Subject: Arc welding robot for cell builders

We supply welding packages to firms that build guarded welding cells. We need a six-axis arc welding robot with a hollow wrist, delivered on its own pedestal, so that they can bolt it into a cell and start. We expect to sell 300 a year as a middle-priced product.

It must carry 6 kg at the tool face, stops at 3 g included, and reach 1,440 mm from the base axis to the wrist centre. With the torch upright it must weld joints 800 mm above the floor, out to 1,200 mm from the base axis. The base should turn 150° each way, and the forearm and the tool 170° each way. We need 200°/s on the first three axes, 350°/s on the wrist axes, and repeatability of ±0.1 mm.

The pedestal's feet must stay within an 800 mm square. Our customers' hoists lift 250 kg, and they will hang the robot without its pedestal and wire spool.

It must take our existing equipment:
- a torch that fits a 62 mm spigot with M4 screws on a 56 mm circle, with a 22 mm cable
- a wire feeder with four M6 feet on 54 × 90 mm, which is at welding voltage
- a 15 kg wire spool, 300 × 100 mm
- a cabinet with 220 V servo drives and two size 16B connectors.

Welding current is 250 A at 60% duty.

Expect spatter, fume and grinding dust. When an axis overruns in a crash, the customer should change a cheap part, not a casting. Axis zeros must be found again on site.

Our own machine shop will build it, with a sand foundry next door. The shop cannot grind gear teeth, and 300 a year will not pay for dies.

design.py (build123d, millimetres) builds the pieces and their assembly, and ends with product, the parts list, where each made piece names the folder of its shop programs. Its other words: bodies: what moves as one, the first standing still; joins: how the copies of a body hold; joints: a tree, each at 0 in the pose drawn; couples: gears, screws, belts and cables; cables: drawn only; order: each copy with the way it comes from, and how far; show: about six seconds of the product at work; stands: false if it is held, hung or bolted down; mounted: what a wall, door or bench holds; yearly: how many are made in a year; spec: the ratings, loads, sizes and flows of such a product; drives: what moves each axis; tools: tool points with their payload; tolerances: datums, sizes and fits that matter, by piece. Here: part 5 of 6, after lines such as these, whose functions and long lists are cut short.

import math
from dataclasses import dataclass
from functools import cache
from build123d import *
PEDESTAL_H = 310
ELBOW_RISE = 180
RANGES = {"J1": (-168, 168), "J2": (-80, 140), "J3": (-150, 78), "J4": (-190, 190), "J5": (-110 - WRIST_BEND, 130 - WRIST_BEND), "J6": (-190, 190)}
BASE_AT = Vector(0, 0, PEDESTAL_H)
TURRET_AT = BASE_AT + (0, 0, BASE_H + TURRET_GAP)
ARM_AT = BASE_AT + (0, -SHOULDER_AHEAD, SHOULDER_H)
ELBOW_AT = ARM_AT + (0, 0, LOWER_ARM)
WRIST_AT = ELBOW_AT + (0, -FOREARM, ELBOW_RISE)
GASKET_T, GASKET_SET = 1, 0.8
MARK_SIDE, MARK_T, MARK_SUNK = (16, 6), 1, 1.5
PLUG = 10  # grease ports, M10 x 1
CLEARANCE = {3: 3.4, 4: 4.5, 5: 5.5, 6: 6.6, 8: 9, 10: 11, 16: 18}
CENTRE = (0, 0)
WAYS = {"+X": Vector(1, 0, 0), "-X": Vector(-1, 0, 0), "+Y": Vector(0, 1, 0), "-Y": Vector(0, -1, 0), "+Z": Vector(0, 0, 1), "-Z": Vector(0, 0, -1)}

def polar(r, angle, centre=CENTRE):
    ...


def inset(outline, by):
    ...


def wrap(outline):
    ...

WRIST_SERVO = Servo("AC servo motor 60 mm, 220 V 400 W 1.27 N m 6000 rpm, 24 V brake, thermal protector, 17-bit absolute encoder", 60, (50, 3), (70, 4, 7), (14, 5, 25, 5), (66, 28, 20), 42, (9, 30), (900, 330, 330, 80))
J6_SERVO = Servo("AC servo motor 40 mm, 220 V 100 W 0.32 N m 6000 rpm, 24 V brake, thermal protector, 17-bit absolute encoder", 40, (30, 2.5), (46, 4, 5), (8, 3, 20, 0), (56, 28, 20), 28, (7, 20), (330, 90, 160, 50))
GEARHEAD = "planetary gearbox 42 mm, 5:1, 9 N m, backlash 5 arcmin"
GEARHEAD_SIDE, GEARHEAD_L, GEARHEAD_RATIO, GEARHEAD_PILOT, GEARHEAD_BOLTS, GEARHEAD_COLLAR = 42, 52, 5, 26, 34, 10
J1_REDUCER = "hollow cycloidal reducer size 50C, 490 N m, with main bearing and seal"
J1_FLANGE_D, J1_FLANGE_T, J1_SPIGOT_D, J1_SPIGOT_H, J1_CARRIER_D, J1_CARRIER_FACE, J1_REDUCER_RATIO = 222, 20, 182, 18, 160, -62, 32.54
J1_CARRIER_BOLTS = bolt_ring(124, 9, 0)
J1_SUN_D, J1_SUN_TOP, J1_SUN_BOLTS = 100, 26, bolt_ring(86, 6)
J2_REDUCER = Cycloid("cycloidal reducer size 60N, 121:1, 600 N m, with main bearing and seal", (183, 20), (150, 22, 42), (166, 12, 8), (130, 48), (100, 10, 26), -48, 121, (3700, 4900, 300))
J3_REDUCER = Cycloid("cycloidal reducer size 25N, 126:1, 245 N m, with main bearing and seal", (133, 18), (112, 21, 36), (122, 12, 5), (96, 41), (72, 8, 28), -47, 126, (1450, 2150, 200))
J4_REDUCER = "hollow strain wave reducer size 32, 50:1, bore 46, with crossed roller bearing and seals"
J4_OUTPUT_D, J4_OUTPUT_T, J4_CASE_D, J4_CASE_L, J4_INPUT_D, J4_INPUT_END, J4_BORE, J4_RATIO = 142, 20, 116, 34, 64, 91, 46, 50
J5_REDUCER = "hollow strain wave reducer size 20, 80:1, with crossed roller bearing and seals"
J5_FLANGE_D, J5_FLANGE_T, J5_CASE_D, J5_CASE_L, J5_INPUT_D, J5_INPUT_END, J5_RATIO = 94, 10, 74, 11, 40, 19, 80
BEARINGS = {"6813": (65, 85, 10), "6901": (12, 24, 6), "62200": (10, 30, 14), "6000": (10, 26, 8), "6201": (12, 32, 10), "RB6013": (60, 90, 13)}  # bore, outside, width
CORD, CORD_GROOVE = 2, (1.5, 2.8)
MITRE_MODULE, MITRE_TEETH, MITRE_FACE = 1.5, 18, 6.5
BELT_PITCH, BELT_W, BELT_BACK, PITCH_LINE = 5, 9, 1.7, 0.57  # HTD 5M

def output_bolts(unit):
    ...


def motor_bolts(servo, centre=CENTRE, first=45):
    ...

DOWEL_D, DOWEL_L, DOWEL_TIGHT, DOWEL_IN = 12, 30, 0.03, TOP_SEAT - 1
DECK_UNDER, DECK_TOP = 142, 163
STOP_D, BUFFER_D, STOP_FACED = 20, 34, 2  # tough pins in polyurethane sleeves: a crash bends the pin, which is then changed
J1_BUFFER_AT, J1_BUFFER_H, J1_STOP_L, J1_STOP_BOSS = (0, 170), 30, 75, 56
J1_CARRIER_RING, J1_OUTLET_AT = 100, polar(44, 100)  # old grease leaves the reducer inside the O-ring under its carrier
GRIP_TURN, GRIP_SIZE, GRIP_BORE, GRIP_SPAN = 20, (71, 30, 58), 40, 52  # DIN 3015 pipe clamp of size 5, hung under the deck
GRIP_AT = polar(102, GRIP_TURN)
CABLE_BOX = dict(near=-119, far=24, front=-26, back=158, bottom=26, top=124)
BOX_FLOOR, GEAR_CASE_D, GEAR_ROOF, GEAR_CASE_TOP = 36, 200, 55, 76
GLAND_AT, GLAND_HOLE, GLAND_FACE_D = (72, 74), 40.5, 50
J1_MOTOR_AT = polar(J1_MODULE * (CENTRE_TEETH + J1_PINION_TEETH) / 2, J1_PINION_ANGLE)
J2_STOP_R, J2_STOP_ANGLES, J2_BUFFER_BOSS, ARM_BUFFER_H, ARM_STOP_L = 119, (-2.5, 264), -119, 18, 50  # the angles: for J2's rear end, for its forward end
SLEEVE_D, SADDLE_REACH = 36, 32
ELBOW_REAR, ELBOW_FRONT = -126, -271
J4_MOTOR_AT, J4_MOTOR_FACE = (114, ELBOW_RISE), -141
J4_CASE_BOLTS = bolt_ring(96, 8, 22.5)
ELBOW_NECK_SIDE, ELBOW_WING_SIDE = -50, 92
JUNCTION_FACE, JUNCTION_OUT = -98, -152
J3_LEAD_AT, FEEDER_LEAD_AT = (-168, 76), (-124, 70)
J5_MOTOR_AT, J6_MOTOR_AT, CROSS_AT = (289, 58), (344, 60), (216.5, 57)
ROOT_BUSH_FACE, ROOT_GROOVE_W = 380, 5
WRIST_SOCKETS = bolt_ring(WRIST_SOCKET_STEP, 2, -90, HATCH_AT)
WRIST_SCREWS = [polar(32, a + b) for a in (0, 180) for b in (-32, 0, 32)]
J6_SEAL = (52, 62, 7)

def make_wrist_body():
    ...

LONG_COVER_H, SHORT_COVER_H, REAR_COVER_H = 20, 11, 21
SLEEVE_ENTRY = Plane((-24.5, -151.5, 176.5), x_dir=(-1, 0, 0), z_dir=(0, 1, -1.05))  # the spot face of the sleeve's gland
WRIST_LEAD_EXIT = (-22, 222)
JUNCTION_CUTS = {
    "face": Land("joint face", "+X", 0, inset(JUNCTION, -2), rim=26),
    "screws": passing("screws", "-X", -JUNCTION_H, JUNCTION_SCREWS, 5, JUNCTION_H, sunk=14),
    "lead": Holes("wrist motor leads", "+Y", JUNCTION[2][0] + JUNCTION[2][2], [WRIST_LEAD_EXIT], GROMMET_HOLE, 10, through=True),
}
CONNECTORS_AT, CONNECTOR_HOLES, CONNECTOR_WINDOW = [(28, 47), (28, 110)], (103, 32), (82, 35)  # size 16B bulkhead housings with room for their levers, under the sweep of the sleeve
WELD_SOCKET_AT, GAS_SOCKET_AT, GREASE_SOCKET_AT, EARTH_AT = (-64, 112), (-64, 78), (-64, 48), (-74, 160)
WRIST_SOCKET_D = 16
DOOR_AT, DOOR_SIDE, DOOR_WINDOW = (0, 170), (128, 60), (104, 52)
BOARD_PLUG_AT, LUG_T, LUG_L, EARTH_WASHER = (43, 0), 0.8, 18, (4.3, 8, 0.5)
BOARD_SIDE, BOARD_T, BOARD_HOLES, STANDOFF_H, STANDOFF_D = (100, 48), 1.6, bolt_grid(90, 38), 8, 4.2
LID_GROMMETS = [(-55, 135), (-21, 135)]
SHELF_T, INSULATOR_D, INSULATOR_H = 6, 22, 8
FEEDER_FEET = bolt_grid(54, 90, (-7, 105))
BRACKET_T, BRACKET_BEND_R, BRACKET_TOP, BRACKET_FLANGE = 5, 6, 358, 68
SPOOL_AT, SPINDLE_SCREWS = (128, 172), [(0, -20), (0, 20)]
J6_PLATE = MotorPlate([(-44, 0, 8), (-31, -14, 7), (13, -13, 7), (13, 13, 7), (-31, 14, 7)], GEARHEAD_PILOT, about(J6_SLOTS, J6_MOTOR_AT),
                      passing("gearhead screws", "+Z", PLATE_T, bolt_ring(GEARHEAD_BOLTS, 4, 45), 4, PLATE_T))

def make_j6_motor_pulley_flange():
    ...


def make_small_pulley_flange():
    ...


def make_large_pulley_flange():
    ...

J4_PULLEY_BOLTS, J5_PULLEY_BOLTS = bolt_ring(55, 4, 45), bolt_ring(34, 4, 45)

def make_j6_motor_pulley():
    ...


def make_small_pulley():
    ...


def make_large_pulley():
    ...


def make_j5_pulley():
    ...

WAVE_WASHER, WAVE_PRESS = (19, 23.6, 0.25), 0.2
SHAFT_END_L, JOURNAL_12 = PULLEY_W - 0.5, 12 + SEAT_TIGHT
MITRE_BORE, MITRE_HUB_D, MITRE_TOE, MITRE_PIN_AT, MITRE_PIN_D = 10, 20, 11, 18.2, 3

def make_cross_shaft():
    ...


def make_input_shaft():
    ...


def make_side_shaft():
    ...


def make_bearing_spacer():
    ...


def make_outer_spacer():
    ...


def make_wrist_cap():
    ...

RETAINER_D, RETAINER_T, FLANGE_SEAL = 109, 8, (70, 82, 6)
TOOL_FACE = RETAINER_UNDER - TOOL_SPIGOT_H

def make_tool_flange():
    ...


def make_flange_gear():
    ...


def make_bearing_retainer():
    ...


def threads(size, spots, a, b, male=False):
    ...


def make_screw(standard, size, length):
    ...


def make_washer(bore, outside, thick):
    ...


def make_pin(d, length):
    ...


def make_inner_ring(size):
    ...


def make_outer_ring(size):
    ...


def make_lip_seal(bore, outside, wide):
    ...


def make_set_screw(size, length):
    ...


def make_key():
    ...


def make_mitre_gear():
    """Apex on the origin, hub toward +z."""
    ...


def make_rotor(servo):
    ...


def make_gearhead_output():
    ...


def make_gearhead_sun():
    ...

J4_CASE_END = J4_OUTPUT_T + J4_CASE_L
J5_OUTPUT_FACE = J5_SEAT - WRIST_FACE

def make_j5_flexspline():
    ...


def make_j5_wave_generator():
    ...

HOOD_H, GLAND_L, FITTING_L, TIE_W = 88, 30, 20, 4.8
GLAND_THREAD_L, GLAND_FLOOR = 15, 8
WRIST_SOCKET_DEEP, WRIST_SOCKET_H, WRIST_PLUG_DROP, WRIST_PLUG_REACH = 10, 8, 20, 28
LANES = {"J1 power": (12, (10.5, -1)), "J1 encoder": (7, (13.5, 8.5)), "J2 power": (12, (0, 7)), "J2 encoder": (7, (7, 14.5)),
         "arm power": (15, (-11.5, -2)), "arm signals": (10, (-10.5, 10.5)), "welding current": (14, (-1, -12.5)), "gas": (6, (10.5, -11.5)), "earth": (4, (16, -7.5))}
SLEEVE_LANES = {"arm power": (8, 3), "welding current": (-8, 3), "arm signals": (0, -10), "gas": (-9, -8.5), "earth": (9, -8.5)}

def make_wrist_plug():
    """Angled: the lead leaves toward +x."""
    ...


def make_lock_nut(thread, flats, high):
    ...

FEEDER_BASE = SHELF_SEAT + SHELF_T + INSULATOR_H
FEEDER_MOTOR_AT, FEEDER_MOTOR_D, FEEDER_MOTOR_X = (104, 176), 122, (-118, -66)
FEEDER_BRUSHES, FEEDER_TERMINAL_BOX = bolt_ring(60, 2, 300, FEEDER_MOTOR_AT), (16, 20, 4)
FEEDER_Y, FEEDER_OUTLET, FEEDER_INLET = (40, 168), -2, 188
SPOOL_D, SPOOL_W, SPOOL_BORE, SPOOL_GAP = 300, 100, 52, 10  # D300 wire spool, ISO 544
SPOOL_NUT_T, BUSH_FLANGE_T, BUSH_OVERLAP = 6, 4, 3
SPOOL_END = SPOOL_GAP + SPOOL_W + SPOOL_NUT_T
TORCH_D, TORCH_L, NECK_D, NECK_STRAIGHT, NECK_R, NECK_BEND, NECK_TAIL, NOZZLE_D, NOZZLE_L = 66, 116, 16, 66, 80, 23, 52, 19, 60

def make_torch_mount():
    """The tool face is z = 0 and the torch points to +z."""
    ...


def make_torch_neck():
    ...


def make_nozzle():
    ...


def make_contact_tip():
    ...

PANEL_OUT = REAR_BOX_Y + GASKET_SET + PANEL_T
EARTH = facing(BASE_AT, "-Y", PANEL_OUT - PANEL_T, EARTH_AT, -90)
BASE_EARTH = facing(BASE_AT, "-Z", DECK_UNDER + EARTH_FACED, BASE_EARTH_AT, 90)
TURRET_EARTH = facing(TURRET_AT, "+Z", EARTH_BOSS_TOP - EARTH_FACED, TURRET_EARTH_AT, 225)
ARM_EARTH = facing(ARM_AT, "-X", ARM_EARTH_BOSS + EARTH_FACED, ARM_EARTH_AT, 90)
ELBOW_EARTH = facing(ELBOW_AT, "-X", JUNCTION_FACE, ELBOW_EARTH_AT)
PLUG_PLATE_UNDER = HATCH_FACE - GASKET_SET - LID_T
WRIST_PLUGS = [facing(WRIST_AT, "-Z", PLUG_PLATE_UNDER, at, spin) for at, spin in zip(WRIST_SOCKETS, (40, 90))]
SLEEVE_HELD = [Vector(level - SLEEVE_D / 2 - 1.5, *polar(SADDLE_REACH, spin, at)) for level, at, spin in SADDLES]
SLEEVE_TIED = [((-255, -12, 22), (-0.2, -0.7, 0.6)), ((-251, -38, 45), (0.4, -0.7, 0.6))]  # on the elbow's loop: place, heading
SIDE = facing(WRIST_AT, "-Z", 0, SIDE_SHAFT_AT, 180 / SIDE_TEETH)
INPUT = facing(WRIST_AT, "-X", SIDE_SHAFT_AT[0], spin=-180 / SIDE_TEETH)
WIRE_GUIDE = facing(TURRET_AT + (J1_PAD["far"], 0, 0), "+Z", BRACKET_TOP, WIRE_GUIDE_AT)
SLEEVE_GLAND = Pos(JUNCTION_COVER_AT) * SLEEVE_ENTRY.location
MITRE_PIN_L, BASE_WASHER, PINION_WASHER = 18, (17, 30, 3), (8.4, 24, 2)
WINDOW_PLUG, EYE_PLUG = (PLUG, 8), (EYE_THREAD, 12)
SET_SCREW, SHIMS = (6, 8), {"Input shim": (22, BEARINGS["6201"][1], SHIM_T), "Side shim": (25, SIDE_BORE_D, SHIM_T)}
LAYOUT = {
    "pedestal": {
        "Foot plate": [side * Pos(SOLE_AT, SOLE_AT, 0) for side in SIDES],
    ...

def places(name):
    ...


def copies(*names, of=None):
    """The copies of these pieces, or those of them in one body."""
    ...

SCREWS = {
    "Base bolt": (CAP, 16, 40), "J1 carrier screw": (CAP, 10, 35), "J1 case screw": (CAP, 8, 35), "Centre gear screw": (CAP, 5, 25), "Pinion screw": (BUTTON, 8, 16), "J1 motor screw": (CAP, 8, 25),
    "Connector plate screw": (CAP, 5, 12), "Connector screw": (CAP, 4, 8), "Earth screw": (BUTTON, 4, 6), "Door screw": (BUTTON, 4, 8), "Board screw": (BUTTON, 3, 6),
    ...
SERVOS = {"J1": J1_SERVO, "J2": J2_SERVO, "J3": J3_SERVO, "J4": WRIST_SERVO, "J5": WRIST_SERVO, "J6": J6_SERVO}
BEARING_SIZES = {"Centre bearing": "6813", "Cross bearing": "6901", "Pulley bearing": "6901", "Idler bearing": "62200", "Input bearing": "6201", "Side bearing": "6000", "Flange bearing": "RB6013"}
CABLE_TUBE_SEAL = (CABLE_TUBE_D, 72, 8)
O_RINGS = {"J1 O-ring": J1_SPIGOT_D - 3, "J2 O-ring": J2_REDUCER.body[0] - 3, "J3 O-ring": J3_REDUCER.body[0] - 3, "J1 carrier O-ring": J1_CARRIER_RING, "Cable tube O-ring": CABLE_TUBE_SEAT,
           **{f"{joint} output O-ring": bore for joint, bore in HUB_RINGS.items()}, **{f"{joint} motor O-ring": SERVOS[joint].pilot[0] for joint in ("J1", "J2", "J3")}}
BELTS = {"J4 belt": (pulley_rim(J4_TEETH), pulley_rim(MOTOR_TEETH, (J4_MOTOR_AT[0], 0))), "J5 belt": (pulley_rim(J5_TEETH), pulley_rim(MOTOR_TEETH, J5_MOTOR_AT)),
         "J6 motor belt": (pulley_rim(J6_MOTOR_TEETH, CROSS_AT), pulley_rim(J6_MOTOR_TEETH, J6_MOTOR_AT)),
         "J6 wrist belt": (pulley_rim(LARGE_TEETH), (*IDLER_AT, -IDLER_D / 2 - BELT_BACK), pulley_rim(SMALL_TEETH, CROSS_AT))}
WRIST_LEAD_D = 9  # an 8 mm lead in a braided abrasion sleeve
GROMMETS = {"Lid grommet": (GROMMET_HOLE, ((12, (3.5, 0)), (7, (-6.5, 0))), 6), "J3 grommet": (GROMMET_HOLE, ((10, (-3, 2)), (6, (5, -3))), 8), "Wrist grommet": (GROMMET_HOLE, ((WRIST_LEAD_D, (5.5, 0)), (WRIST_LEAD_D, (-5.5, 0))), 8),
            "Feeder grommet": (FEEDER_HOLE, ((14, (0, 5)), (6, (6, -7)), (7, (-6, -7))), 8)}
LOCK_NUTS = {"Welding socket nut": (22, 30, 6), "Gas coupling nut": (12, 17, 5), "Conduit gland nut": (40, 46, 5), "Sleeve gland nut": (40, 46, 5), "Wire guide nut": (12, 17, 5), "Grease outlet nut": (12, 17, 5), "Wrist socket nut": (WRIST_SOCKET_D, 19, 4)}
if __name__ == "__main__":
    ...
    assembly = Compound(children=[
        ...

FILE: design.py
        *[at * make_wrist_plug() for at in places("Wrist plug")],  # Wrist plug
        *[at * make_lock_nut(*LOCK_NUTS["Wrist socket nut"]) for at in places("Wrist socket nut")],  # Wrist socket nut
        *[at * make_j5_wave_generator() for at in places("J5 reducer wave generator")],  # J5 reducer wave generator
        *[at * make_j5_pulley() for at in places("J5 pulley")],  # J5 pulley
        *[at * make_screw(*SCREWS["J5 pulley screw"]) for at in places("J5 pulley screw")],  # J5 pulley screw
        *[at * make_outer_ring("6901") for at in places("Pulley bearing outer ring")],  # Pulley bearing outer ring
        *[at * make_rotor(WRIST_SERVO) for at in places("J5 motor rotor")],  # J5 motor rotor
        *[at * make_rotor(J6_SERVO) for at in places("J6 motor rotor")],  # J6 motor rotor
        *[at * make_gearhead_sun() for at in places("Gearhead sun")],  # Gearhead sun
        *[at * make_gearhead_output() for at in places("Gearhead output")],  # Gearhead output
        *[at * make_j6_motor_pulley() for at in places("J6 motor pulley")],  # J6 motor pulley
        *[at * make_j6_motor_pulley_flange() for at in places("J6 motor pulley flange")],  # J6 motor pulley flange
        *[at * make_small_pulley() for at in places("Small pulley")],  # Small pulley
        *[at * make_small_pulley_flange() for at in places("Small pulley flange")],  # Small pulley flange
        *[at * make_screw(*SCREWS["Shaft end screw"]) for at in places("Shaft end screw")],  # Shaft end screw
        *[at * make_cross_shaft() for at in places("Cross shaft")],  # Cross shaft
        *[at * make_inner_ring("6901") for at in places("Cross bearing inner ring")],  # Cross bearing inner ring
        *[at * make_key() for at in places("Key")],  # Key
        *[at * make_large_pulley() for at in places("Large pulley")],  # Large pulley
        *[at * make_large_pulley_flange() for at in places("Large pulley flange")],  # Large pulley flange
        *[at * make_wrist_body() for at in places("Wrist body")],  # Wrist body
        *[at * make_j5_flexspline() for at in places("J5 reducer flexspline")],  # J5 reducer flexspline
        *[at * make_screw(*SCREWS["J5 output screw"]) for at in places("J5 output screw")],  # J5 output screw
        *[at * make_outer_ring("6201") for at in places("Input bearing outer ring")],  # Input bearing outer ring
        *[at * make_outer_ring("6000") for at in places("Side bearing outer ring")],  # Side bearing outer ring
        *[at * make_outer_spacer() for at in places("Outer spacer")],  # Outer spacer
        *[at * make_set_screw(*SET_SCREW) for at in places("Spacer set screw")],  # Spacer set screw
        *[at * make_set_screw(*WINDOW_PLUG) for at in places("Window plug")],  # Window plug
        *[at * make_washer(*SHIMS["Side shim"]) for at in places("Side shim")],  # Side shim
        *[at * make_washer(*SHIMS["Input shim"]) for at in places("Input shim")],  # Input shim
        *[at * make_wrist_cap() for at in places("Wrist cap")],  # Wrist cap
        *[at * make_screw(*SCREWS["Cap screw"]) for at in places("Cap screw")],  # Cap screw
        *[at * make_outer_ring("RB6013") for at in places("Flange bearing outer ring")],  # Flange bearing outer ring
        *[at * make_lip_seal(*J6_SEAL) for at in places("Upper seal")],  # Upper seal
        *[at * make_bearing_retainer() for at in places("Bearing retainer")],  # Bearing retainer
        *[at * make_lip_seal(*FLANGE_SEAL) for at in places("Flange seal")],  # Flange seal
        *[at * make_screw(*SCREWS["Retainer screw"]) for at in places("Retainer screw")],  # Retainer screw
        *[at * make_input_shaft() for at in places("Input shaft")],  # Input shaft
        *[at * make_mitre_gear() for at in places("Mitre gear")],  # Mitre gear
        *[at * make_pin(MITRE_PIN_D, MITRE_PIN_L) for at in places("Mitre gear pin")],  # Mitre gear pin
        *[at * make_inner_ring("6201") for at in places("Input bearing inner ring")],  # Input bearing inner ring
        *[at * make_inner_ring("6901") for at in places("Pulley bearing inner ring")],  # Pulley bearing inner ring
        *[at * make_side_shaft() for at in places("Side shaft")],  # Side shaft
        *[at * make_inner_ring("6000") for at in places("Side bearing inner ring")],  # Side bearing inner ring
        *[at * make_bearing_spacer() for at in places("Bearing spacer")],  # Bearing spacer
        *[at * make_tool_flange() for at in places("Tool flange")],  # Tool flange
        *[at * make_flange_gear() for at in places("Flange gear")],  # Flange gear
        *[at * make_screw(*SCREWS["Flange gear screw"]) for at in places("Flange gear screw")],  # Flange gear screw
        *[at * make_inner_ring("RB6013") for at in places("Flange bearing inner ring")],  # Flange bearing inner ring
        *[at * make_torch_mount() for at in places("Torch mount")],  # Torch mount
        *[at * make_screw(*SCREWS["Torch screw"]) for at in places("Torch screw")],  # Torch screw
        *[at * make_torch_neck() for at in places("Torch neck")],  # Torch neck
        *[at * make_nozzle() for at in places("Gas nozzle")],  # Gas nozzle
        *[at * make_contact_tip() for at in places("Contact tip")],  # Contact tip
    ])


# ---------------------------------------------------------------- what is made and what is bought
ORANGE, DARK_GREY, BLACK = "#f0800f paint", "#33373c paint", "#17181a paint"
MADE = [
    ("mild steel S235", BLACK, ["Foot plate", "Leg", "Upper rail", "Lower rail", "Top plate", "Spool bracket"]),
    ("cast iron", DARK_GREY, ["Base"]),
    ("mild steel S235", DARK_GREY, ["Connector plate", "Battery door"]),
    ("ductile iron", ORANGE, ["Turret", "Lower arm"]),
    ("mild steel S235", ORANGE, ["Box lid", "Plug plate"]),
    ("aluminium A356", ORANGE, ["Elbow housing", "Forearm", "Wrist body", "Long cover", "Short cover", "Rear cover", "Junction cover"]),
    ("aluminium 6061-T6", ORANGE, ["Wrist cap", "Bearing retainer"]),
    ("rubber NBR", "black rubber", ["Panel gasket", "Door gasket", "Rear gasket", "Junction gasket", "Long gasket", "Short gasket", "Plug gasket"]),
    ("mild steel S235", "zinc steel", ["Feeder shelf", "J4 motor plate", "J5 motor plate", "J6 motor plate", "Idler plate", "Motor pulley flange", "J6 motor pulley flange", "Small pulley flange", "Large pulley flange"]),
    ("aluminium 6061-T6", "aluminium", ["Motor pulley", "J4 pulley", "J5 pulley", "Bearing seat", "J4 tube", "J4 guard"]),
    ("case-hardening steel 16MnCr5", "steel", ["Centre gear", "J1 pinion", "Side shaft"]),
    ("alloy steel 42CrMo4", "steel", ["Flange gear"]),
    ("steel C45", "steel", ["Cable tube", "Cross shaft", "Input shaft", "Bearing spacer", "Outer spacer", "Tool flange"]),
    ("steel C45", "blackened steel", ["J6 motor pulley", "Small pulley", "Large pulley", "Idler post"]),
    ("alloy steel 42CrMo4", "blackened steel", ["J1 stop pin", "J2 stop pin", "J3 stop pin"]),
    ("acetal (POM)", "black plastic", ["Guide bush", "Tube bush"]),
    ("FR4", "green", ["Battery board"]),
]
SAME_SHAPE = {"J3 stop pin": "J2 stop pin"}


def bought(name, finish="steel", material="steel", grams=None, tapped_holes=None, **more):
    return {"bought": name, "finish": finish, "material": material, **({"grams": grams} if grams else {}), **({"threads": tapped_holes} if tapped_holes else {}), **more}


def fine_thread(male, d, pitch, a, b):
    return [{"male": male, "d": d, "pitch": pitch, "from": [0, 0, a], "to": [0, 0, b]}]


def servo_pieces(joint, servo):
    _, _, end, size = servo.shaft
    stator, rotor, brake, encoder = servo.grams
    return {f"{joint} motor stator": bought(servo.name, BLACK, grams=stator), f"{joint} motor brake": bought(servo.name, BLACK, grams=brake), f"{joint} motor encoder": bought(servo.name, "black plastic", "PBT-GF30", encoder),
            f"{joint} motor rotor": bought(servo.name, grams=rotor, tapped_holes=size and threads(size, [CENTRE], end, end - 2.5 * size))}


def cycloid_pieces(joint, unit):
    size, face = unit.output_bolts[1], unit.output[1]
    return {f"{joint} reducer case": bought(unit.name, grams=unit.grams[0]), f"{joint} reducer input": bought(unit.name, grams=unit.grams[2]),
            f"{joint} reducer output": bought(unit.name, grams=unit.grams[1], tapped_holes=threads(size, output_bolts(unit), face, face - 2 * size))}


def bearing_name(name):
    size = BEARING_SIZES[name]
    bore, outside, wide = BEARINGS[size]
    if name == "Pulley bearing":
        return f"shielded ball bearing {size}-2Z/C3, {bore} x {outside} x {wide}"
    return {"6813": "thin ball bearing 6813, 65 x 85 x 10", "62200": "sealed ball bearing 62200-2RS, 10 x 30 x 14", "RB6013": f"crossed roller bearing {bore} x {outside} x {wide}"}.get(size, f"BEARING {size}")


def belt_name(*inside):
    length = wrap(inset(inside, -PITCH_LINE)).length
    return f"toothed belt HTD {BELT_PITCH * round(length / BELT_PITCH)}-5M-{BELT_W}"


FEEDER = "robot wire feeder, four rolls, 42 V 100 W reversible disc motor with encoder and gas valve"
TORCH_UNIT = "robot MIG torch 350 A, air cooled, with shock sensor mount"
SPOOL_HOLDER = "spool holder D300 with friction brake and cover"
POWER_PLUG, SIGNAL_PLUG = "heavy-duty connector size 16B, 40 poles 16 A 500 V, latched", "heavy-duty connector size 16B, 72 poles 10 A 250 V, latched"
WRIST_PLUG = "keyed hybrid motor connector, 4 power poles 9 A 250 V and 10 signal poles, panel socket M16 and angled plug"
PAINTED_OVER = ["J2 output screw", "J3 output screw", "Lid screw", "Long cover screw", "Short cover screw", "Rear cover screw", "Cap screw"]
BOUGHT = {
    **{name: {"bought": f"{standard} M{size}x{length}", "finish": ORANGE if name in PAINTED_OVER else "blackened steel"} for name, (standard, size, length) in SCREWS.items()},
    "Dowel": {"bought": f"ISO2338 {DOWEL_D}x{DOWEL_L}"}, "Mitre gear pin": {"bought": f"ISO2338 {MITRE_PIN_D}x{MITRE_PIN_L}"},
    "Diamond pin": bought(f"hardened diamond locating pin {DOWEL_D} m6 x {DOWEL_L}, straight press-fit shank"),
    "Base washer": {"bought": "ISO7089 M16"}, "Pinion washer": bought("large washer ISO 7093 M8"), "Standoff": {"bought": f"STANDOFF M3x{STANDOFF_H}"},
    "Feeder washer": bought("large washer ISO 7093 M6"), "Idler washer": bought("thick washer DIN 7349 M5"), "Idler plate washer": {"bought": "ISO7089 M4"},
    "Wave washer": bought("wave spring washer for a 24 mm bearing, {} x {} x {}, free height 3, 60 N at 1.5".format(*WAVE_WASHER), material="spring steel", flexible=True),
    "Window plug": bought("headless screw plug DIN 906 M10 x 1", ORANGE, tapped_holes=fine_thread(True, PLUG, 1, 0, -WINDOW_PLUG[1])), "Eyebolt plug": {"bought": "ISO4026 M{}x{}".format(*EYE_PLUG), "finish": ORANGE},
    **{name: bought("self-adhesive index plate {} x {}, anodised, with one engraved line".format(*MARK_SIDE), finish, "aluminium") for name, finish in (("J1 index plate", "aluminium"), ("Index plate", BLACK))},
    "Key": bought("parallel key DIN 6885 A 3 x 3 x 10"), "Spacer set screw": {"bought": "ISO4026 M{}x{}".format(*SET_SCREW), "finish": "blackened steel"},
    **{name: bought("peelable steel shim ring {} x {} x {}".format(*size)) for name, size in SHIMS.items()},
    **{name: {"bought": f"ORING {bore}x{CORD}"} for name, bore in O_RINGS.items()},
    **{f"{name} {part} ring": bought(bearing_name(name)) for name in BEARING_SIZES for part in ("inner", "outer")},
    **{name: bought("lip seal NBR {} x {} x {}".format(*size), "black rubber", "rubber NBR") for name, size in (("Cable tube seal", CABLE_TUBE_SEAL), ("Upper seal", J6_SEAL), ("Flange seal", FLANGE_SEAL))},
    **{name: bought(belt_name(*size), "black rubber", "rubber CR") for name, size in BELTS.items()},
    **{name: bought(f"slit {len(lanes)}-way cable grommet for a {hole} mm hole", "black rubber", "rubber CR") for name, (hole, lanes, _) in GROMMETS.items()},
    **{name: bought(f"lock nut M{d} x 1.5", "nickel", "brass", tapped_holes=fine_thread(False, d, 1.5, 0, high)) for name, (d, _, high) in LOCK_NUTS.items()},
    **{name: piece for joint, servo in SERVOS.items() for name, piece in servo_pieces(joint, servo).items()},
    "J1 reducer case": bought(J1_REDUCER, grams=6200), "J1 reducer carrier": bought(J1_REDUCER, grams=7600, tapped_holes=threads(10, J1_CARRIER_BOLTS, J1_CARRIER_FACE, J1_CARRIER_FACE + 20)),
    "J1 reducer sun": bought(J1_REDUCER, grams=800, tapped_holes=threads(5, J1_SUN_BOLTS, J1_SUN_TOP, J1_SPIGOT_H)),
    **cycloid_pieces("J2", J2_REDUCER), **cycloid_pieces("J3", J3_REDUCER),
    "J4 reducer flexspline": bought(J4_REDUCER, grams=1700), "J4 reducer circular spline": bought(J4_REDUCER, grams=1500, tapped_holes=threads(5, J4_CASE_BOLTS, J4_CASE_END, J4_CASE_END - 13)),
    "J4 reducer wave generator": bought(J4_REDUCER, grams=800, tapped_holes=threads(3, J4_PULLEY_BOLTS, J4_INPUT_END, J4_INPUT_END - 8)),
    "J5 reducer circular spline": bought(J5_REDUCER, grams=520), "J5 reducer flexspline": bought(J5_REDUCER, grams=380, tapped_holes=threads(4, WRIST_SCREWS, J5_OUTPUT_FACE, J5_OUTPUT_FACE + 11)),
    "J5 reducer wave generator": bought(J5_REDUCER, grams=200, tapped_holes=threads(3, J5_PULLEY_BOLTS, J5_INPUT_END, J5_CASE_L + 1)),
    "Gearhead case": bought(GEARHEAD, "aluminium", grams=260, tapped_holes=threads(4, J6_PLATE.screws.spots, 0, -9) + threads(4, motor_bolts(J6_SERVO), -GEARHEAD_L, 10 - GEARHEAD_L)),
    "Gearhead output": bought(GEARHEAD, grams=130, tapped_holes=threads(4, [CENTRE], GEARHEAD_COLLAR + SHAFT_END_L, GEARHEAD_COLLAR + SHAFT_END_L - 10)), "Gearhead sun": bought(GEARHEAD, grams=35),
    "Mitre gear": bought(f"precision mitre gear module {MITRE_MODULE}, {MITRE_TEETH} teeth, case-hardened and lapped in pairs, bore {MITRE_BORE}, pinned"),
    "Grease plug": bought("screw plug M10 x 1 with captive seal", ORANGE, tapped_holes=fine_thread(True, PLUG, 1, 0, -8)),
    "Grease fitting": bought("push-in fitting M10 x 1 with captive seal, for 8 mm hose", "nickel", "brass", tapped_holes=fine_thread(True, PLUG, 1, 0, -8)),
    "Grease outlet": bought("bulkhead fitting M12 with screw cap, for 8 mm hose", "nickel", "brass", 35, fine_thread(True, 12, 1.5, 0, -22)),
    **{f"{joint} buffer": bought(f"polyurethane sleeve {BUFFER_D} x {STOP_D} x {high}", "black rubber", "TPU") for joint, high in (("J1", J1_BUFFER_H), ("J2", ARM_BUFFER_H), ("J3", ARM_BUFFER_H))},
    **{f"{kind} connector {part}": bought(name, "grey paint", "aluminium", 260) for kind, name in (("Power", POWER_PLUG), ("Signal", SIGNAL_PLUG)) for part in ("housing", "hood")},
    "Welding socket": bought("welding current panel socket 35-50, 350 A, insulated", "black plastic", "brass", 90, fine_thread(True, 22, 1.5, 0, -22)),
    "Wrist socket": bought(WRIST_PLUG, "nickel", "brass", 25, fine_thread(True, WRIST_SOCKET_D, 1.5, 0, -WRIST_SOCKET_DEEP)), "Wrist plug": bought(WRIST_PLUG, "black plastic", "PA6-GF30", 30),
    "Gas coupling": bought("gas bulkhead coupling M12, 6 mm hose", "nickel", "brass", 35, fine_thread(True, 12, 1.5, 0, -22)),
    "Conduit gland": bought(f"conduit gland M40 for a {SLEEVE_D} mm sleeve", "black plastic", "PA6", tapped_holes=fine_thread(True, 40, 1.5, 0, -GLAND_THREAD_L)),
    "Sleeve gland": bought(f"strain relief cable gland M40 for a {SLEEVE_D} mm sleeve, with slit five-way insert", "#9a9da1 plastic", "PA6", tapped_holes=fine_thread(True, 40, 1.5, 0, -GLAND_THREAD_L)),
    "Harness grip": bought(f"split pipe clamp DIN 3015 size 5, with rubber insert for a {GRIP_BORE} mm harness", "black plastic", "PA6"),
    "Earth washer": bought("serrated lock washer DIN 6798 A M4", "zinc steel", "spring steel"), "Earth lug": bought("ring cable lug M4, 4 mm2", "tin", "copper"),
    "Saddle clamp": bought(f"conduit clamp {SLEEVE_D} mm, one screw", "zinc steel"), "Cable tie": bought(f"cable tie 200 x {TIE_W}", "black plastic", "PA6", flexible=True),
    "Feeder body": bought(FEEDER, "#6d7073 paint", "aluminium", 1500, threads(6, FEEDER_FEET, FEEDER_BASE, FEEDER_BASE + 12)), "Feeder motor": bought(FEEDER, "zinc steel", grams=2300),
    "Feed roll": bought(FEEDER, grams=70), "Feeder knob": bought(FEEDER, "black plastic", "PA6", 30), "Feeder insulator": bought(f"glass-epoxy insulating spacer {CLEARANCE[8]} x {INSULATOR_D} x {INSULATOR_H}", "black plastic", "FR4"),
    "Insulating bush": bought("glass-epoxy insulating flanged bush for M6", "black plastic", "FR4"), "Spool nut": bought(SPOOL_HOLDER, "black plastic", "PA6", 20, fine_thread(False, SPOOL_BORE, 2, 0, SPOOL_NUT_T)),
    "Spool spindle": bought(SPOOL_HOLDER, "zinc steel", grams=600, tapped_holes=threads(6, SPINDLE_SCREWS, 0, SPOOL_GAP - 2)), "Spool hub": bought(SPOOL_HOLDER, "black plastic", "PA6", 170, fine_thread(True, SPOOL_BORE, 2, SPOOL_END, SPOOL_GAP + SPOOL_W - 2)),
    "Spool dish": bought(SPOOL_HOLDER, "#dcdedd plastic", "ABS", 140), "Spool cover": bought(SPOOL_HOLDER, "#dcdedd plastic", "PC", 330),
    "Wire spool": bought("welding wire 1.0 mm on a D300 spool, 15 kg", "copper", grams=15700, prop=True),
    "Wire guide": bought("insulated wire conduit coupling M12", "black plastic", "PA6-GF30", tapped_holes=fine_thread(True, 12, 1.5, 0, -12)),
    "Torch mount": bought(TORCH_UNIT, "black plastic", "aluminium", 850), "Torch neck": bought(TORCH_UNIT, "black rubber", "copper", 280),
    "Gas nozzle": bought(TORCH_UNIT, "#4a4642 paint", "copper", 60), "Contact tip": bought(TORCH_UNIT, "copper", "copper", 40),
}


# ---------------------------------------------------------------- how it holds together and moves
def joined(kind, name, other, of=None):
    """Each copy of a piece with the nearest copy of another."""
    near = [(copy, at.position) for copy, at in zip(copies(other), places(other))]
    return [[copy, min(near, key=lambda n: (n[1] - at.position).length)[0], kind] for copy, at in zip(copies(name), places(name)) if copy in copies(name, of=of)]


def welded(rail):
    return [[f"{rail}-{k + 1}", f"Leg-{(k + step) % 4 + 1}", "weld"] for k in range(4) for step in (0, 1)]


def hinge(name, parent, body, at, way, **more):
    return {"name": name, "type": "hinge", "on": parent, "moves": body, "at": list(at), "axis": list(WAYS[way]), **more}


def axis(name, parent, body, at, way):
    return hinge(name, parent, body, at, way, range=list(RANGES[name]))


def spinner(body, parent, place, way):
    return hinge(body, parent, body, place.position, way)


def couple(follower, driver, pair, ratio=None, **more):
    return {"follows": follower, "drive": driver, "between": list(pair), **({"ratio": ratio} if ratio else {}), **more}


def drive(joint, rated, peak, speed, **more):
    return {"joint": joint, "by": copies(f"{joint} motor stator", f"{joint} motor rotor"), "rated": rated, "peak": peak, "speed": speed, "brake": True, **more}


def put(way, travel, *names, of=None):
    return {"put": [copy for name in names for copy in ([name] if name[0] == "@" or name[-2] == "-" else copies(name, of=of))], "from": list(WAYS[way]), "travel": travel}


def first(*names):
    return {"put": copies(*names)}


def screws(way, name, of=None):
    return put(way, SCREWS[name][2] + 2, name, of=of)


def group(name, *steps):
    return {"group": name, "steps": list(steps)}


def wound(belt):
    return {"put": copies(belt), "in_place": "wound"}


def motor(joint):
    return [f"{joint} motor {part}" for part in ("stator", "rotor", "brake", "encoder")]


def rings(name, copy=1):
    return [f"{name} {part} ring-{copy}" for part in ("inner", "outer")]


def plated_motor(joint, way, back):
    return group(f"{joint} motor", first(*motor(joint)), put(way, 30, f"{joint} motor plate"), screws(back, f"{joint} motor screw"), put(way, 25, "Motor pulley", of=f"{joint} rotor"))


def closed(way, cover):
    return [put(way, 30, f"{cover} gasket"), put(way, 30, f"{cover} cover"), screws(way, f"{cover} cover screw")]


def earthing(way, place):
    copy = places("Earth washer").index(place) + 1
    return [put(way, 8, f"Earth {part}-{copy}") for part in ("washer", "lug", "screw")]


def geared_motor(joint):
    """The input gear goes on the motor at the bench, so that both come out together."""
    return group(f"{joint} motor", first(*motor(joint)), put("-X", 55, f"{joint} reducer input"), screws("-X", "Input gear screw", f"{joint} rotor"))


def pinned(shaft, way, body):
    return [put(way, 15, "Mitre gear", of=body), {"put": copies("Mitre gear pin", of=body), "from": list(Plane(shaft).x_dir), "travel": 16}]


ORDER = [
    first("Foot plate"), put("+Z", 20, "Leg"), put("+Z", 200, "Lower rail"), put("+Z", 100, "Upper rail"), put("+Z", 20, "Top plate"), put("+Z", 20, "Dowel", "Diamond pin"),
    group("J1 drive", first("J1 reducer case", "J1 reducer carrier", "J1 reducer sun"), put("+Z", 25, "J1 O-ring"), put("+Z", 10, "Centre gear"), screws("+Z", "Centre gear screw"), put("+Z", 15, *rings("Centre bearing"))),
    group("base", first("Base"), put("+Z", 50, "J1 stop pin"), put("+Z", 35, "J1 buffer"), put("+Z", 10, "J1 carrier O-ring")),
    group("cable tube", first("Cable tube"), put("-Z", 10, "Tube bush-1"), put("+Z", 10, "Tube bush-2"), put("+Z", 160, "Cable tube O-ring")),
    group("turret", first("Turret"), put("-Z", 85, "Cable tube seal"), put("-Z", 70, "@J1 drive"), screws("-Z", "J1 case screw"), put("-Z", 70, "@base"), screws("-Z", "J1 carrier screw"), put("-Z", 310, "@cable tube"),
          put("-Z", 160, "Grease fitting"), *earthing("-Z", BASE_EARTH), put("-Z", 145, "Harness grip"), screws("-Z", "Grip screw")),
    put("+Z", 30, "@turret"), put("+Z", 10, "Base washer"), screws("+Z", "Base bolt"),
    group("J1 motor", first(*motor("J1")), put("-Z", 55, "J1 pinion"), put("-Z", 10, "Pinion washer"), screws("-Z", "Pinion screw")),
    put("+Z", 10, "J1 motor O-ring"), put("+Z", 70, "@J1 motor"), screws("+Z", "J1 motor screw"),
    group("J2 reducer", first("J2 reducer case", "J2 reducer output"), put("+X", 40, "J2 O-ring")),
    put("-X", 75, "@J2 reducer"), screws("-X", "J2 case screw"), put("+X", 10, "J2 motor O-ring"), geared_motor("J2"), put("+X", 115, "@J2 motor"), screws("+X", "J2 motor screw"),
    put("-X", 35, "J2 stop pin"), put("-X", 20, "J2 buffer"), put("+Z", 60, "Grease plug", of="turret"), put("-X", 20, "Conduit gland"), {"put": copies("Conduit gland nut"), "path": [[14, 0, 0], [0, 0, 90]]},
    group("lower arm", first("Lower arm"), put("+X", 10, "J2 output O-ring", "J3 output O-ring"), put("+X", 35, "J3 stop pin"), put("+X", 20, "J3 buffer"), screws("-X", "Blanking screw")),
    put("-X", 30, "@lower arm"), screws("-X", "J2 output screw"),
    group("J3 reducer", first("J3 reducer case", "J3 reducer output"), put("+X", 40, "J3 O-ring")), geared_motor("J3"),
    group("elbow", first("Elbow housing"), put("-X", 70, "@J3 reducer"), screws("-X", "J3 case screw"), put("+X", 10, "J3 motor O-ring"), put("+X", 120, "@J3 motor"), screws("+X", "J3 motor screw"),
          put("+Y", 15, "Grease plug", of="elbow"), put("+Y", 100, "J4 guard"), put("+Z", 22, "Eyebolt plug")),
    put("+X", 30, "@elbow"), screws("-X", "J3 output screw"), put("-X", 15, "Grease plug", of="lower arm"),
    group("forearm", first("Forearm"), put("+Y", 25, "J4 tube"), {"put": copies("Guide bush", of="forearm"), "path": [[0, -10.5, 0], [0, 0, -12], [0, -50, 0]]},
          put("+Y", 170, "J4 reducer flexspline", "J4 reducer circular spline", "J4 reducer wave generator"), screws("+Y", "J4 output screw"),
          put("+X", 45, "J5 reducer circular spline", "J5 reducer flexspline", "J5 reducer wave generator"), screws("+X", "J5 case screw")),
    put("-Y", 160, "@forearm"), screws("+Y", "J4 case screw"), put("+Y", 80, "J4 pulley"), screws("+Y", "J4 pulley screw"),
    plated_motor("J4", "+Y", "-Y"), put("+Y", 140, "@J4 motor"), screws("+Y", "J4 plate screw"), wound("J4 belt"), put("+Y", 10, "Motor pulley flange", of="J4 rotor"), screws("+Y", "Motor pulley screw", "J4 rotor"),
    group("side shaft", first("Side shaft"), put("+Z", 65, *rings("Side bearing", 2)), put("+Z", 55, "Bearing spacer"), put("+Z", 55, "Outer spacer"), put("+Z", 25, *rings("Side bearing")), *pinned(SIDE, "+Z", "side shaft")),
    group("input shaft", first("Input shaft"), put("+X", 25, *rings("Input bearing")), put("+X", 15, "Input shim-1"), put("-X", 65, "Input shim-2"), *pinned(INPUT, "+X", "input shaft")),
    group("flange", first("Tool flange"), put("+Z", 15, *rings("Flange bearing")), put("+Z", 10, "Flange gear"), screws("-Z", "Flange gear screw")),
    group("retainer", first("Bearing retainer"), put("-Z", 10, "Flange seal")),
    group("wrist", first("Wrist body"), put("-Z", 65, "Upper seal"), put("-Z", 65, "@flange"), put("-Z", 25, "@retainer"), screws("-Z", "Retainer screw"), put("+Z", 110, "Side shim"), put("+Z", 130, "@side shaft"),
          put("+X", 12, "Spacer set screw", "Window plug"), put("-X", 30, "@input shaft"), put("+Z", 10, "Wrist cap"), screws("+Z", "Cap screw"), put("+Z", 15, "Guide bush", of="flange")),
    put("+X", 75, "@wrist"), screws("+X", "J5 output screw"), put("-X", 35, "J5 pulley"), screws("-X", "J5 pulley screw"), put("-X", 25, *rings("Pulley bearing")),
    plated_motor("J5", "-X", "+X"), put("-X", 150, "@J5 motor"), screws("-X", "J5 plate screw"),
    group("cross shaft", first("Cross shaft"), put("-X", 50, *rings("Cross bearing")), put("+X", 35, *rings("Cross bearing", 2)), put("+Y", 5, "Key", of="cross shaft")),
    put("+X", 240, "@cross shaft"), put("-X", 50, "Bearing seat-1"), put("+X", 30, "Wave washer"), put("+X", 35, "Bearing seat-2"), put("-X", 14, *copies("Bearing seat screw")[:3]), put("+X", 14, *copies("Bearing seat screw")[3:]),
    wound("J5 belt"), put("-X", 10, "Motor pulley flange", of="J5 rotor"), screws("-X", "Motor pulley screw", "J5 rotor"),
    group("J6 motor", first("Gearhead case", "Gearhead output", "Gearhead sun"), put("-X", 25, *motor("J6")), screws("-X", "J6 motor screw"), put("+X", 30, "J6 motor plate"), screws("+X", "Gearhead screw")),
    put("+X", 185, "@J6 motor"), screws("+X", "J6 plate screw"),
    {"put": copies("Key", of="input shaft"), "path": [list(Plane(INPUT).x_dir * 4), [-30, 0, 0]]}, put("-X", 15, "Small pulley", "Large pulley"), wound("J6 wrist belt"),
    put("+X", 15, "J6 motor pulley"), wound("J6 motor belt"), put("+X", 5, "J6 motor pulley flange"), put("+X", 12, "Shaft end screw-1", "Shaft end screw-3"),
    put("-X", 5, "Small pulley flange", "Large pulley flange"), put("-X", 12, "Shaft end screw-2", "Shaft end screw-4"),
    group("idler", first("Idler plate"), put("-X", 10, "Idler post"), put("-X", 15, *rings("Idler bearing")), put("-X", 5, "Idler washer"), screws("-X", "Idler screw")),
    put("-X", 45, "@idler"), put("-X", 35, "Idler plate washer"), put("-X", 50, "Idler plate screw"),
    group("plug plate", first("Plug plate"), put("-Z", 12, "Wrist socket", "Wrist plug"), put("+Z", 10, "Wrist socket nut")), put("-Z", 10, "Plug gasket"), put("-Z", 20, "@plug plate"), screws("-Z", "Plug plate screw"),
    group("connector plate", first("Connector plate"), put("+Y", 15, "Power connector housing", "Power connector hood"), put("+Y", 15, "Signal connector housing", "Signal connector hood"), screws("+Y", "Connector screw"),
          put("+Y", 25, "Welding socket", "Gas coupling", "Grease outlet"), put("-Y", 22, "Welding socket nut", "Gas coupling nut", "Grease outlet nut"), *earthing("-Y", EARTH)),
    put("+Y", 10, "Panel gasket"), put("+Y", 25, "@connector plate"), screws("+Y", "Connector plate screw"),
    group("battery door", first("Battery door"), put("+Y", 10, "Standoff"), put("-Y", 10, "Battery board"), screws("-Y", "Board screw")),
    put("+Y", 5, "Door gasket"), put("+Y", 35, "@battery door"), screws("+Y", "Door screw"),
    *earthing("+Z", TURRET_EARTH), put("+Z", 10, "Box lid"), screws("+Z", "Lid screw"), put("+Z", 10, "Lid grommet"), put("-X", 10, "Saddle clamp"), screws("-X", "Saddle screw"),
    *earthing("-X", ARM_EARTH), {"put": copies("Cable tie"), "in_place": "tied"}, put("+X", 12, "J3 grommet", "Feeder grommet"), *earthing("-X", ELBOW_EARTH),
    group("junction cover", first("Junction cover"), put("+X", 55, "Sleeve gland nut"), {"put": copies("Sleeve gland"), "from": list(SLEEVE_ENTRY.z_dir), "travel": 20}),
    put("-X", 30, "Junction gasket"), put("-X", 30, "@junction cover"), screws("-X", "Junction cover screw"), put("+Y", 10, "Wrist grommet"),
    *closed("+Y", "Rear"), put("+Y", 12, "Guide bush", of="elbow"), *closed("-X", "Long"), *closed("+X", "Short"),
    group("feeder", first("Feeder body", "Feeder motor", "Feed roll", "Feeder knob"), put("-Z", 10, "Feeder insulator"), put("-Z", 10, "Feeder shelf"), put("-Z", 12, "Insulating bush"), put("-Z", 5, "Feeder washer"), screws("-Z", "Feeder screw")),
    put("+Z", 10, "@feeder"), screws("+Z", "Shelf screw"),
    put("+X", 10, "Spool bracket"), screws("+X", "Bracket screw"), put("+Z", 15, "Wire guide"), put("-Z", 10, "Wire guide nut"),
    put("+X", 10, "Spool spindle", "Spool hub", "Spool dish"), screws("-X", "Spindle screw"), put("+X", 110, "Wire spool"), put("+X", 10, "Spool nut"), put("+X", 115, "Spool cover"),
    put("-Z", 10, "Torch mount"), put("-Z", TORCH_L, "Torch screw"), put("-Z", 35, "Torch neck", "Gas nozzle", "Contact tip"),
    *({"put": [copy], "from": list(Plane(at).z_dir), "travel": 5} for name in ("J1 index plate", "Index plate") for copy, at in zip(copies(name), places(name))),
]


# ---------------------------------------------------------------- cables: hidden runs
def run(body, origin, *points):
    """Points on one body: (x, y, z), or (x, y, z, way) where the cable must head that way."""
    return [(body, origin + Vector(*point[:3]), point[3] if len(point) > 3 else None) for point in points]


def headed(points):
    """The same points, each with the way that the cable heads there."""
    out = []
    for k, (body, at, way) in enumerate(points):
        ways = [(b[1] - a[1]).normalized() for a, b in zip(points[max(k - 1, 0):k + 1], points[max(k - 1, 0) + 1:k + 2])]
        out.append((body, at, (sum(ways, Vector()) if way is None else Vector(WAYS.get(way, way))).normalized()))
    return out


def cable(d, finish, *runs):
    return {"d": d, "finish": finish, "through": [[body, [round(c, 1) for c in at], [round(c, 3) for c in way]] for body, at, way in headed([point for part in runs for point in part])]}


# From the grip the harness winds once round the hollow base before it rises in the tube. With the run to lid and gland, 1.1 m is free to take J1's twist: 150 degrees a metre.
GRIP_WAY = (*polar(1, GRIP_TURN - 90), 0)

J1_LOOP = headed(run("pedestal", BASE_AT, *((*polar(along, GRIP_TURN - 90, GRIP_AT), DECK_UNDER - GRIP_SIZE[2] / 2, GRIP_WAY) for along in (-GRIP_SIZE[1] / 2, GRIP_SIZE[1] / 2)),
                     (66, -99, 104), (-58, -80, 112), (-95, 34, 122), (-50, 110, 79), (-4, 106, 35), (29, 59, 24), (30, 9, 56), (0, 0, DECK_UNDER - 5, "+Z")))


def looped(lane):
    """A cable keeps its place in the bundle round every bend of the loop."""
    aside, last, points = Vector(*LANES[lane][1]), WAYS["+Z"], []
    for body, at, way in J1_LOOP[::-1]:
        if last.cross(way).length > 1e-6:
            aside = aside.rotate(Axis((0, 0, 0), last.cross(way)), last.get_angle(way))
        points.insert(0, (body, at + aside, tuple(way)))
        last = way
    return points


def contact(connector, u, v):
    return connector[0] + u, connector[1] + v


def riser(lane, finish, socket, bends, *onward, behind=12, end=()):
    """A cable from the connector plate through the grip, round the loop and up the J1 tube."""
    (x, z), (d, place) = socket, LANES[lane]
    return cable(d, finish, run("pedestal", BASE_AT, (x, PANEL_OUT - behind, z, "-Y"), *bends), looped(lane), run("turret", TURRET_AT, (*place, GEAR_ROOF + 5, "+Z"), *onward), end)


def through_lid(grommet, lane):
    (x, y), aside = LID_GROMMETS[grommet], GROMMETS["Lid grommet"][1][lane][1][0]
    return x + aside, y, CABLE_BOX["top"] + 1, "+Z"


def in_gland(lane):
    v, w = SLEEVE_LANES[lane]
    return CABLE_BOX["near"], GLAND_AT[0] + v, GLAND_AT[1] + w, "-X"


def in_sleeve_gland(z, place=CENTRE):
    return (*((SLEEVE_GLAND * Pos(*place, z)).position - ELBOW_AT), tuple(-SLEEVE_ENTRY.z_dir))


def from_sleeve(lane):
    """A lead's way through the insert of the elbow's gland."""
    return [in_sleeve_gland(z, SLEEVE_LANES[lane]) for z in (GLAND_FLOOR, -GLAND_THREAD_L)]


def through_wing(grommet, lane, at):
    v, w = GROMMETS[grommet][1][lane][1]
    return [(x, at[0] + v, at[1] + w, "+X") for x in (ELBOW_WING_SIDE - 7, ELBOW_WING_SIDE + 2)]


def to_feeder(d, finish, start, lane, inside, outside):
    x = FEEDER_TERMINALS[lane]
    return cable(d, finish, run("elbow", ELBOW_AT, *start, *inside, *through_wing("Feeder grommet", lane, FEEDER_LEAD_AT), *outside, (x, FEEDER_Y[0], FEEDER_TERMINAL_Z, "+Y")))


def to_wrist(lane, inside, loop, ahead):
    """A lead to its plug under the forearm. Its loop behind the elbow lies level, above the sweep of J3's buffer. Over 0.6 m is free to take J4's twist: 300 degrees a metre."""
    x, (u, v) = JUNCTION_FACE - GASKET_SET + WRIST_LEAD_EXIT[0] + GROMMETS["Wrist grommet"][1][lane][1][0], J4_LANES[lane]
    plug = Plane(WRIST_PLUGS[lane] * Pos(WRIST_PLUG_REACH, 0, WRIST_PLUG_DROP))
    return cable(WRIST_LEAD_D, RUBBER, run("elbow", ELBOW_AT, POWER_SPLIT, *inside, *((x, JUNCTION_CUTS["lead"].level + out, WRIST_LEAD_EXIT[1], "+Y") for out in (-7, 2)), *loop, (u, J4_MOUTH, ELBOW_RISE + v, "-Y")),
                 run("forearm", WRIST_AT, (u, ROOT_BUSH_FACE, v, "-Y"), *ahead), [("forearm", plug.origin, tuple(-plug.x_dir))])


def lug(body, place, sign=-1):
    """A wire ends in the barrel of an earth lug, or with sign 1 starts there."""
    barrel = Plane(place * Pos(LUG_L - 2, 0, EARTH_WASHER[2] + 2.6))
    return [(body, barrel.origin, tuple(barrel.x_dir * sign))]


RUBBER, EARTH_WIRE, SHEATH, HOSE, SLEEVE = "black rubber", "#9bb31e plastic", "#e06a10 plastic", "#2b62c4 plastic", "#9a9da1 plastic"
POWER_AT, SIGNAL_AT = CONNECTORS_AT
PANEL_IN = PANEL_OUT - 12
J4_MOUTH, J4_LANES, TORCH_CABLE_LOW = ELBOW_REAR + GASKET_SET + REAR_COVER_H + 4, [(5, 11), (-5, 11)], 6
POWER_SPLIT, SIGNAL_SPLIT = (-133, -196, 226), (-122, -190, 202)  # where the arm's two leads branch
FEEDER_TERMINALS, FEEDER_TERMINAL_Z = (-22, -38, -52), 140
CABLES = [
    cable(22, RUBBER, run("pedestal", BASE_AT, (POWER_AT[0], PANEL_OUT + HOOD_H, POWER_AT[1], "+Y"), (10, 431, -8), (-20, 478, -192), (-40, 600, 11 - PEDESTAL_H, "+Y"))),
    cable(14, RUBBER, run("pedestal", BASE_AT, (SIGNAL_AT[0], PANEL_OUT + HOOD_H, SIGNAL_AT[1], "+Y"), (50, 440, 20), (50, 478, -190), (30, 590, 7 - PEDESTAL_H, "+Y"))),
    cable(3, "red plastic", run("pedestal", BASE_AT, (BOARD_PLUG_AT[0], PANEL_IN, DOOR_AT[1], "-Y"), (48, 191, 140), (SIGNAL_AT[0] + 32, PANEL_IN, SIGNAL_AT[1] + 8, "+Y"))),
    cable(4, EARTH_WIRE, run("pedestal", BASE_AT, (POWER_AT[0] - 34, PANEL_IN, POWER_AT[1] + 10, "-Y"), (-50, 193, 84), (-79, 216, 111)), lug("pedestal", EARTH)),
    cable(4, EARTH_WIRE, lug("pedestal", EARTH, 1), run("pedestal", BASE_AT, (-70, 203, 120), (-54, 151, 132)), lug("pedestal", BASE_EARTH)),
    cable(8, "clear", run("pedestal", BASE_AT, (*J1_OUTLET_AT, DECK_UNDER - 4, "-Z"), (*J1_OUTLET_AT, DECK_UNDER - FITTING_L, "-Z"), (-5, 62, 86), (-8, 124, 71), (-50, 174, 53), (GREASE_SOCKET_AT[0], PANEL_OUT - 22, GREASE_SOCKET_AT[1], "+Y"))),  # old grease
    riser("J1 power", SHEATH, contact(POWER_AT, 26, 9), [(52, 160, 84), (73, 100, 115)], (8, 8, 86), (3, 32, 100), (-10, 103, 86), (-15, 126, 99), through_lid(1, 0), (-39, 120, 180), (-39, 66, 206), (0, J1_MOTOR_AT[1], 212, "+X")),
    riser("J1 encoder", RUBBER, contact(SIGNAL_AT, 12, 6), [(39, 160, 116), (64, 100, 126)], (8, 24, 87), (-14, 72, 87), (-25, 118, 93), through_lid(1, 1), (-52, 117, 187), (-20, 64, 244), (30, J1_MOTOR_AT[1], 253, "+X")),
    riser("J2 power", SHEATH, contact(POWER_AT, 4, 9), [(34, 159, 80), (62, 99, 107)], (-4, 16, 87), (-12, 38, 100), (-39, 104, 86), (-48, 126, 99), through_lid(0, 0),
          (-50, 100, 178), (-27, 7, 163), (42, -80, 143), (76, -167, 138), (81, -211, 163, (0, -1, 1))),
    riser("J2 encoder", RUBBER, contact(SIGNAL_AT, 0, 6), [(28, 160, 116), (57, 96, 122)], (-1, 27, 87), (-35, 78, 81), (-57, 115, 85), through_lid(0, 1),
          (-61, 100, 186), (-20, 0, 179), (72, -95, 147), (109, -157, 156), (117, -196, 184, (0, -1, 1))),
    riser("arm power", SHEATH, contact(POWER_AT, 17, -2), [(45, 163, 66), (69, 101, 91)], (-15, 7, 90), (-29, 32, 110), (-50, 55, 110), (-94, 77, 82), in_gland("arm power")),
    riser("arm signals", RUBBER, contact(SIGNAL_AT, -20, 0), [(13, 160, 104), (48, 94, 101)], (-16, 21, 88), (-42, 49, 99), (-84, 73, 72), in_gland("arm signals")),
    riser("welding current", RUBBER, WELD_SOCKET_AT, [(-42, 166, 114), (35, 141, 134), (81, 109, 120)], (-9, -9, 90), (-25, 4, 107), (-44, 24, 110), (-83, 59, 83), in_gland("welding current"), behind=22),
    riser("gas", HOSE, GAS_SOCKET_AT, [(-47, 175, 92), (19, 166, 133), (82, 116, 136)], (-1, -17, 92), (-36, -11, 106), (-70, 30, 89), (-97, 58, 70), in_gland("gas"), behind=22),
    riser("earth", EARTH_WIRE, contact(POWER_AT, 35, -6), [(79, 166, 107), (79, 108, 134)], (10, -3, 91), (-10, 23, 116), (-21, 44, 86), end=lug("turret", TURRET_EARTH)),
    cable(4, EARTH_WIRE, lug("turret", TURRET_EARTH, 1), run("turret", TURRET_AT, (-36, 48, 81), (-67, 75, 77), (-92, 82, 70), in_gland("earth"))),
    # Where the sleeve hangs as low as the base's connector box, it is 280 or more from the J1 axis; the box reaches 256.
    cable(SLEEVE_D, SLEEVE, run("turret", TURRET_AT, *((CABLE_BOX["near"] - out, *GLAND_AT, "-X") for out in (6, GLAND_L)), (-190, 58, 69), (-243, -25, 43), (-287, -100, -20), (-272, -165, -26), (-239, -203, 16)),
          run("lower arm", ARM_AT, (-209, -16, -112), (-189, 23, -1), (*SLEEVE_HELD[0], "+Z"), (-180, 42, 118), (-181, 42, 200), (-180, 30, 400), (*SLEEVE_HELD[1], "+Z")),
          run("elbow", ELBOW_AT, (-184, 19, -39), (-229, 13, -5), *((*at, way) for at, way in SLEEVE_TIED), (-226, -60, 71), (-167, -72, 112),
              in_sleeve_gland(GLAND_L), in_sleeve_gland(GLAND_FLOOR))),
    cable(4, EARTH_WIRE, run("lower arm", ARM_AT, (*(SLEEVE_HELD[0] + (0, SLEEVE_D / 2 - 3, 50)), (0, 1, -1)), (-177, 71, 112)), lug("lower arm", ARM_EARTH)),
    cable(15, SHEATH, run("elbow", ELBOW_AT, *from_sleeve("arm power"), POWER_SPLIT)), cable(10, RUBBER, run("elbow", ELBOW_AT, *from_sleeve("arm signals"), SIGNAL_SPLIT)),
    cable(4, EARTH_WIRE, run("elbow", ELBOW_AT, *from_sleeve("earth"), (-144, -178, 213), (-113, -177, 248)), lug("elbow", ELBOW_EARTH)),
    cable(10, RUBBER, run("elbow", ELBOW_AT, POWER_SPLIT, (-93, -204, 210), (-63, -200, 176), (-26, -192, 125), (30, -176, 87), *through_wing("J3 grommet", 0, J3_LEAD_AT), (139, -148, 50), (104, -87, 5), (97, -54, 0, "+Y"))),
    cable(6, RUBBER, run("elbow", ELBOW_AT, SIGNAL_SPLIT, (-89, -194, 198), (-61, -186, 170), (-35, -186, 127), (21, -169, 80), *through_wing("J3 grommet", 1, J3_LEAD_AT), (141, -130, 46), (132, -76, 7), (129, -40, 0, "+Y"))),
    cable(9, RUBBER, run("elbow", ELBOW_AT, POWER_SPLIT, (-85, -196, 227), (-29, -196, 237), (27, -194, 220), (64, -203, 163), (88, -226, 145), (J4_MOTOR_AT[0] - 4, -245, ELBOW_RISE - 35))),
    to_feeder(14, RUBBER, from_sleeve("welding current"), 0, [(-99, -181, 217), (-41, -183, 235), (24, -185, 235), (52, -186, 197), (30, -164, 111), (47, -138, 82)], [(159, -82, 98), (131, -21, 140), (3, -6, 142)]),
    to_feeder(6, HOSE, from_sleeve("gas"), 1, [(-95, -181, 206), (-59, -162, 202), (-34, -153, 126), (19, -127, 71)], [(141, -82, 78), (92, -32, 112), (0, -22, 129)]),
    to_feeder(7, "red plastic", [SIGNAL_SPLIT], 2, [(-90, -186, 200), (-58, -173, 175), (-24, -169, 120), (26, -147, 72)], [(158, -80, 80), (92, -37, 127), (-8, -34, 146)]),
    cable(5, RUBBER, run("elbow", ELBOW_AT, (FEEDER_MOTOR_X[0] - 4, *FEEDER_BRUSHES[0]), (-123, 104, 125), (-108, 89, 113), (-84, 80, 118), (FEEDER_MOTOR_X[1], 78, 120, "+X"))),  # the feeder motor's own lead
    to_wrist(0, [(-122, -167, 226)], [(-118, -40, 219), (-99, 8, 216), (-54, 26, 213), (-10, 8, 210), (6, -40, 200)], [(14, 356, 14), (64, 316, 6)]),
    to_wrist(1, [(-129, -163, 219)], [(-129, -40, 226), (-110, 8, 227), (-65, 26, 225), (-21, 8, 218), (-5, -40, 204)], [(-2, 368, 10)]),
    cable(6, RUBBER, run("forearm", WRIST_AT, (*WRIST_SOCKETS[0], PLUG_PLATE_UNDER + WRIST_SOCKET_DEEP, "+Z"), (1, J5_MOTOR_AT[0] - 27, J5_MOTOR_AT[1], "-X"))),
    cable(6, RUBBER, run("forearm", WRIST_AT, (*WRIST_SOCKETS[1], PLUG_PLATE_UNDER + WRIST_SOCKET_DEEP, "+Z"), (23, 304, 72), (-14, 330, 88), (-81, J6_MOTOR_AT[0], J6_MOTOR_AT[1] + 23))),
    cable(22, RUBBER, run("elbow", ELBOW_AT, (0, FEEDER_OUTLET, ELBOW_RISE, "-Y"), (0, J4_MOUTH, ELBOW_RISE - TORCH_CABLE_LOW, "-Y")), run("forearm", WRIST_AT, (0, 378, -TORCH_CABLE_LOW, "-Y"), (-2, 225, -18), (0, 67, 36, "-Y")),
          run("flange", WRIST_AT, (0, 0, -32, "-Z"), (0, 0, TOOL_FACE, "-Z"))),  # torch cable, bowed to reach with J5 straight
    cable(1, "copper", run("turret", WIRE_GUIDE.position, (0, 0, SPOOL_AT[1] - BRACKET_TOP, "+Z"), (0, 0, -12, "+Z"))),
    cable(7, RUBBER, run("turret", WIRE_GUIDE.position, (0, 0, 16, "+Z"), (80, 200, 220), (300, 510, 400)), run("elbow", ELBOW_AT, (380, 740, 220), (0, FEEDER_INLET, ELBOW_RISE, "-Y"))),  # wire conduit, long enough for J2 and J3
]

product = {
    "name": "Six-axis hollow-wrist arc welding robot",
    "yearly": 300,
    "pieces": {**{name: {"folder": SAME_SHAPE.get(name, name).lower().replace(" ", "_"), "material": material, "finish": finish} for material, finish, names in MADE for name in names}, **BOUGHT},
    "bodies": {body: copies(*members, of=body) for body, members in LAYOUT.items()},
    "joins": [
        *joined("weld", "Leg", "Foot plate"), *joined("weld", "Leg", "Top plate"), *welded("Upper rail"), *welded("Lower rail"), *joined("weld", "Upper rail", "Top plate"),
        *joined("press", "J1 stop pin", "Base"), *joined("press", "J1 buffer", "J1 stop pin"), *joined("press", "J2 stop pin", "Turret"), *joined("press", "J2 buffer", "J2 stop pin"),
        *joined("press", "J3 stop pin", "Lower arm"), *joined("press", "J3 buffer", "J3 stop pin"),
        *joined("press", "Dowel", "Top plate"), *joined("press", "Diamond pin", "Top plate"),
        *joined("press", "Cable tube", "Base"), *joined("press", "Tube bush", "Cable tube"), *joined("press", "Standoff", "Battery door"), *joined("press", "J4 tube", "Forearm"),
        *joined("press", "Centre bearing inner ring", "Centre gear"), *joined("press", "Cable tube seal", "Turret"), *joined("press", "Upper seal", "Wrist body"), *joined("press", "Flange seal", "Bearing retainer"),
        *joined("press", "Cross bearing inner ring", "Cross shaft"), *joined("press", "Input bearing inner ring", "Input shaft"), *joined("press", "Pulley bearing inner ring", "Input shaft"),
        *joined("press", "Side bearing inner ring", "Side shaft"), *joined("press", "Flange bearing inner ring", "Tool flange"), *([*pair, "press"] for pair in zip(copies("Mitre gear pin"), copies("Mitre gear"))),
        *joined("press", "J4 guard", "Elbow housing"), *joined("press", "Pulley bearing outer ring", "J5 pulley"),
        *joined("snap", "Guide bush", "Rear cover", "elbow"), *joined("snap", "Guide bush", "Forearm", "forearm"), *joined("snap", "Guide bush", "Flange gear", "flange"),
        *([copy, f"{link}-1", "glue"] for body, link in (("pedestal", "Base"), ("turret", "Turret"), ("lower arm", "Lower arm"), ("elbow", "Elbow housing")) for copy in copies("J1 index plate", "Index plate", of=body)),
        *joined("press", "Lid grommet", "Box lid"), *joined("press", "J3 grommet", "Elbow housing"), *joined("press", "Feeder grommet", "Elbow housing"), *joined("press", "Wrist grommet", "Junction cover"),
        *(join for part in ("Feeder motor", "Feed roll", "Feeder knob") for join in joined("press", part, "Feeder body")),
    ],
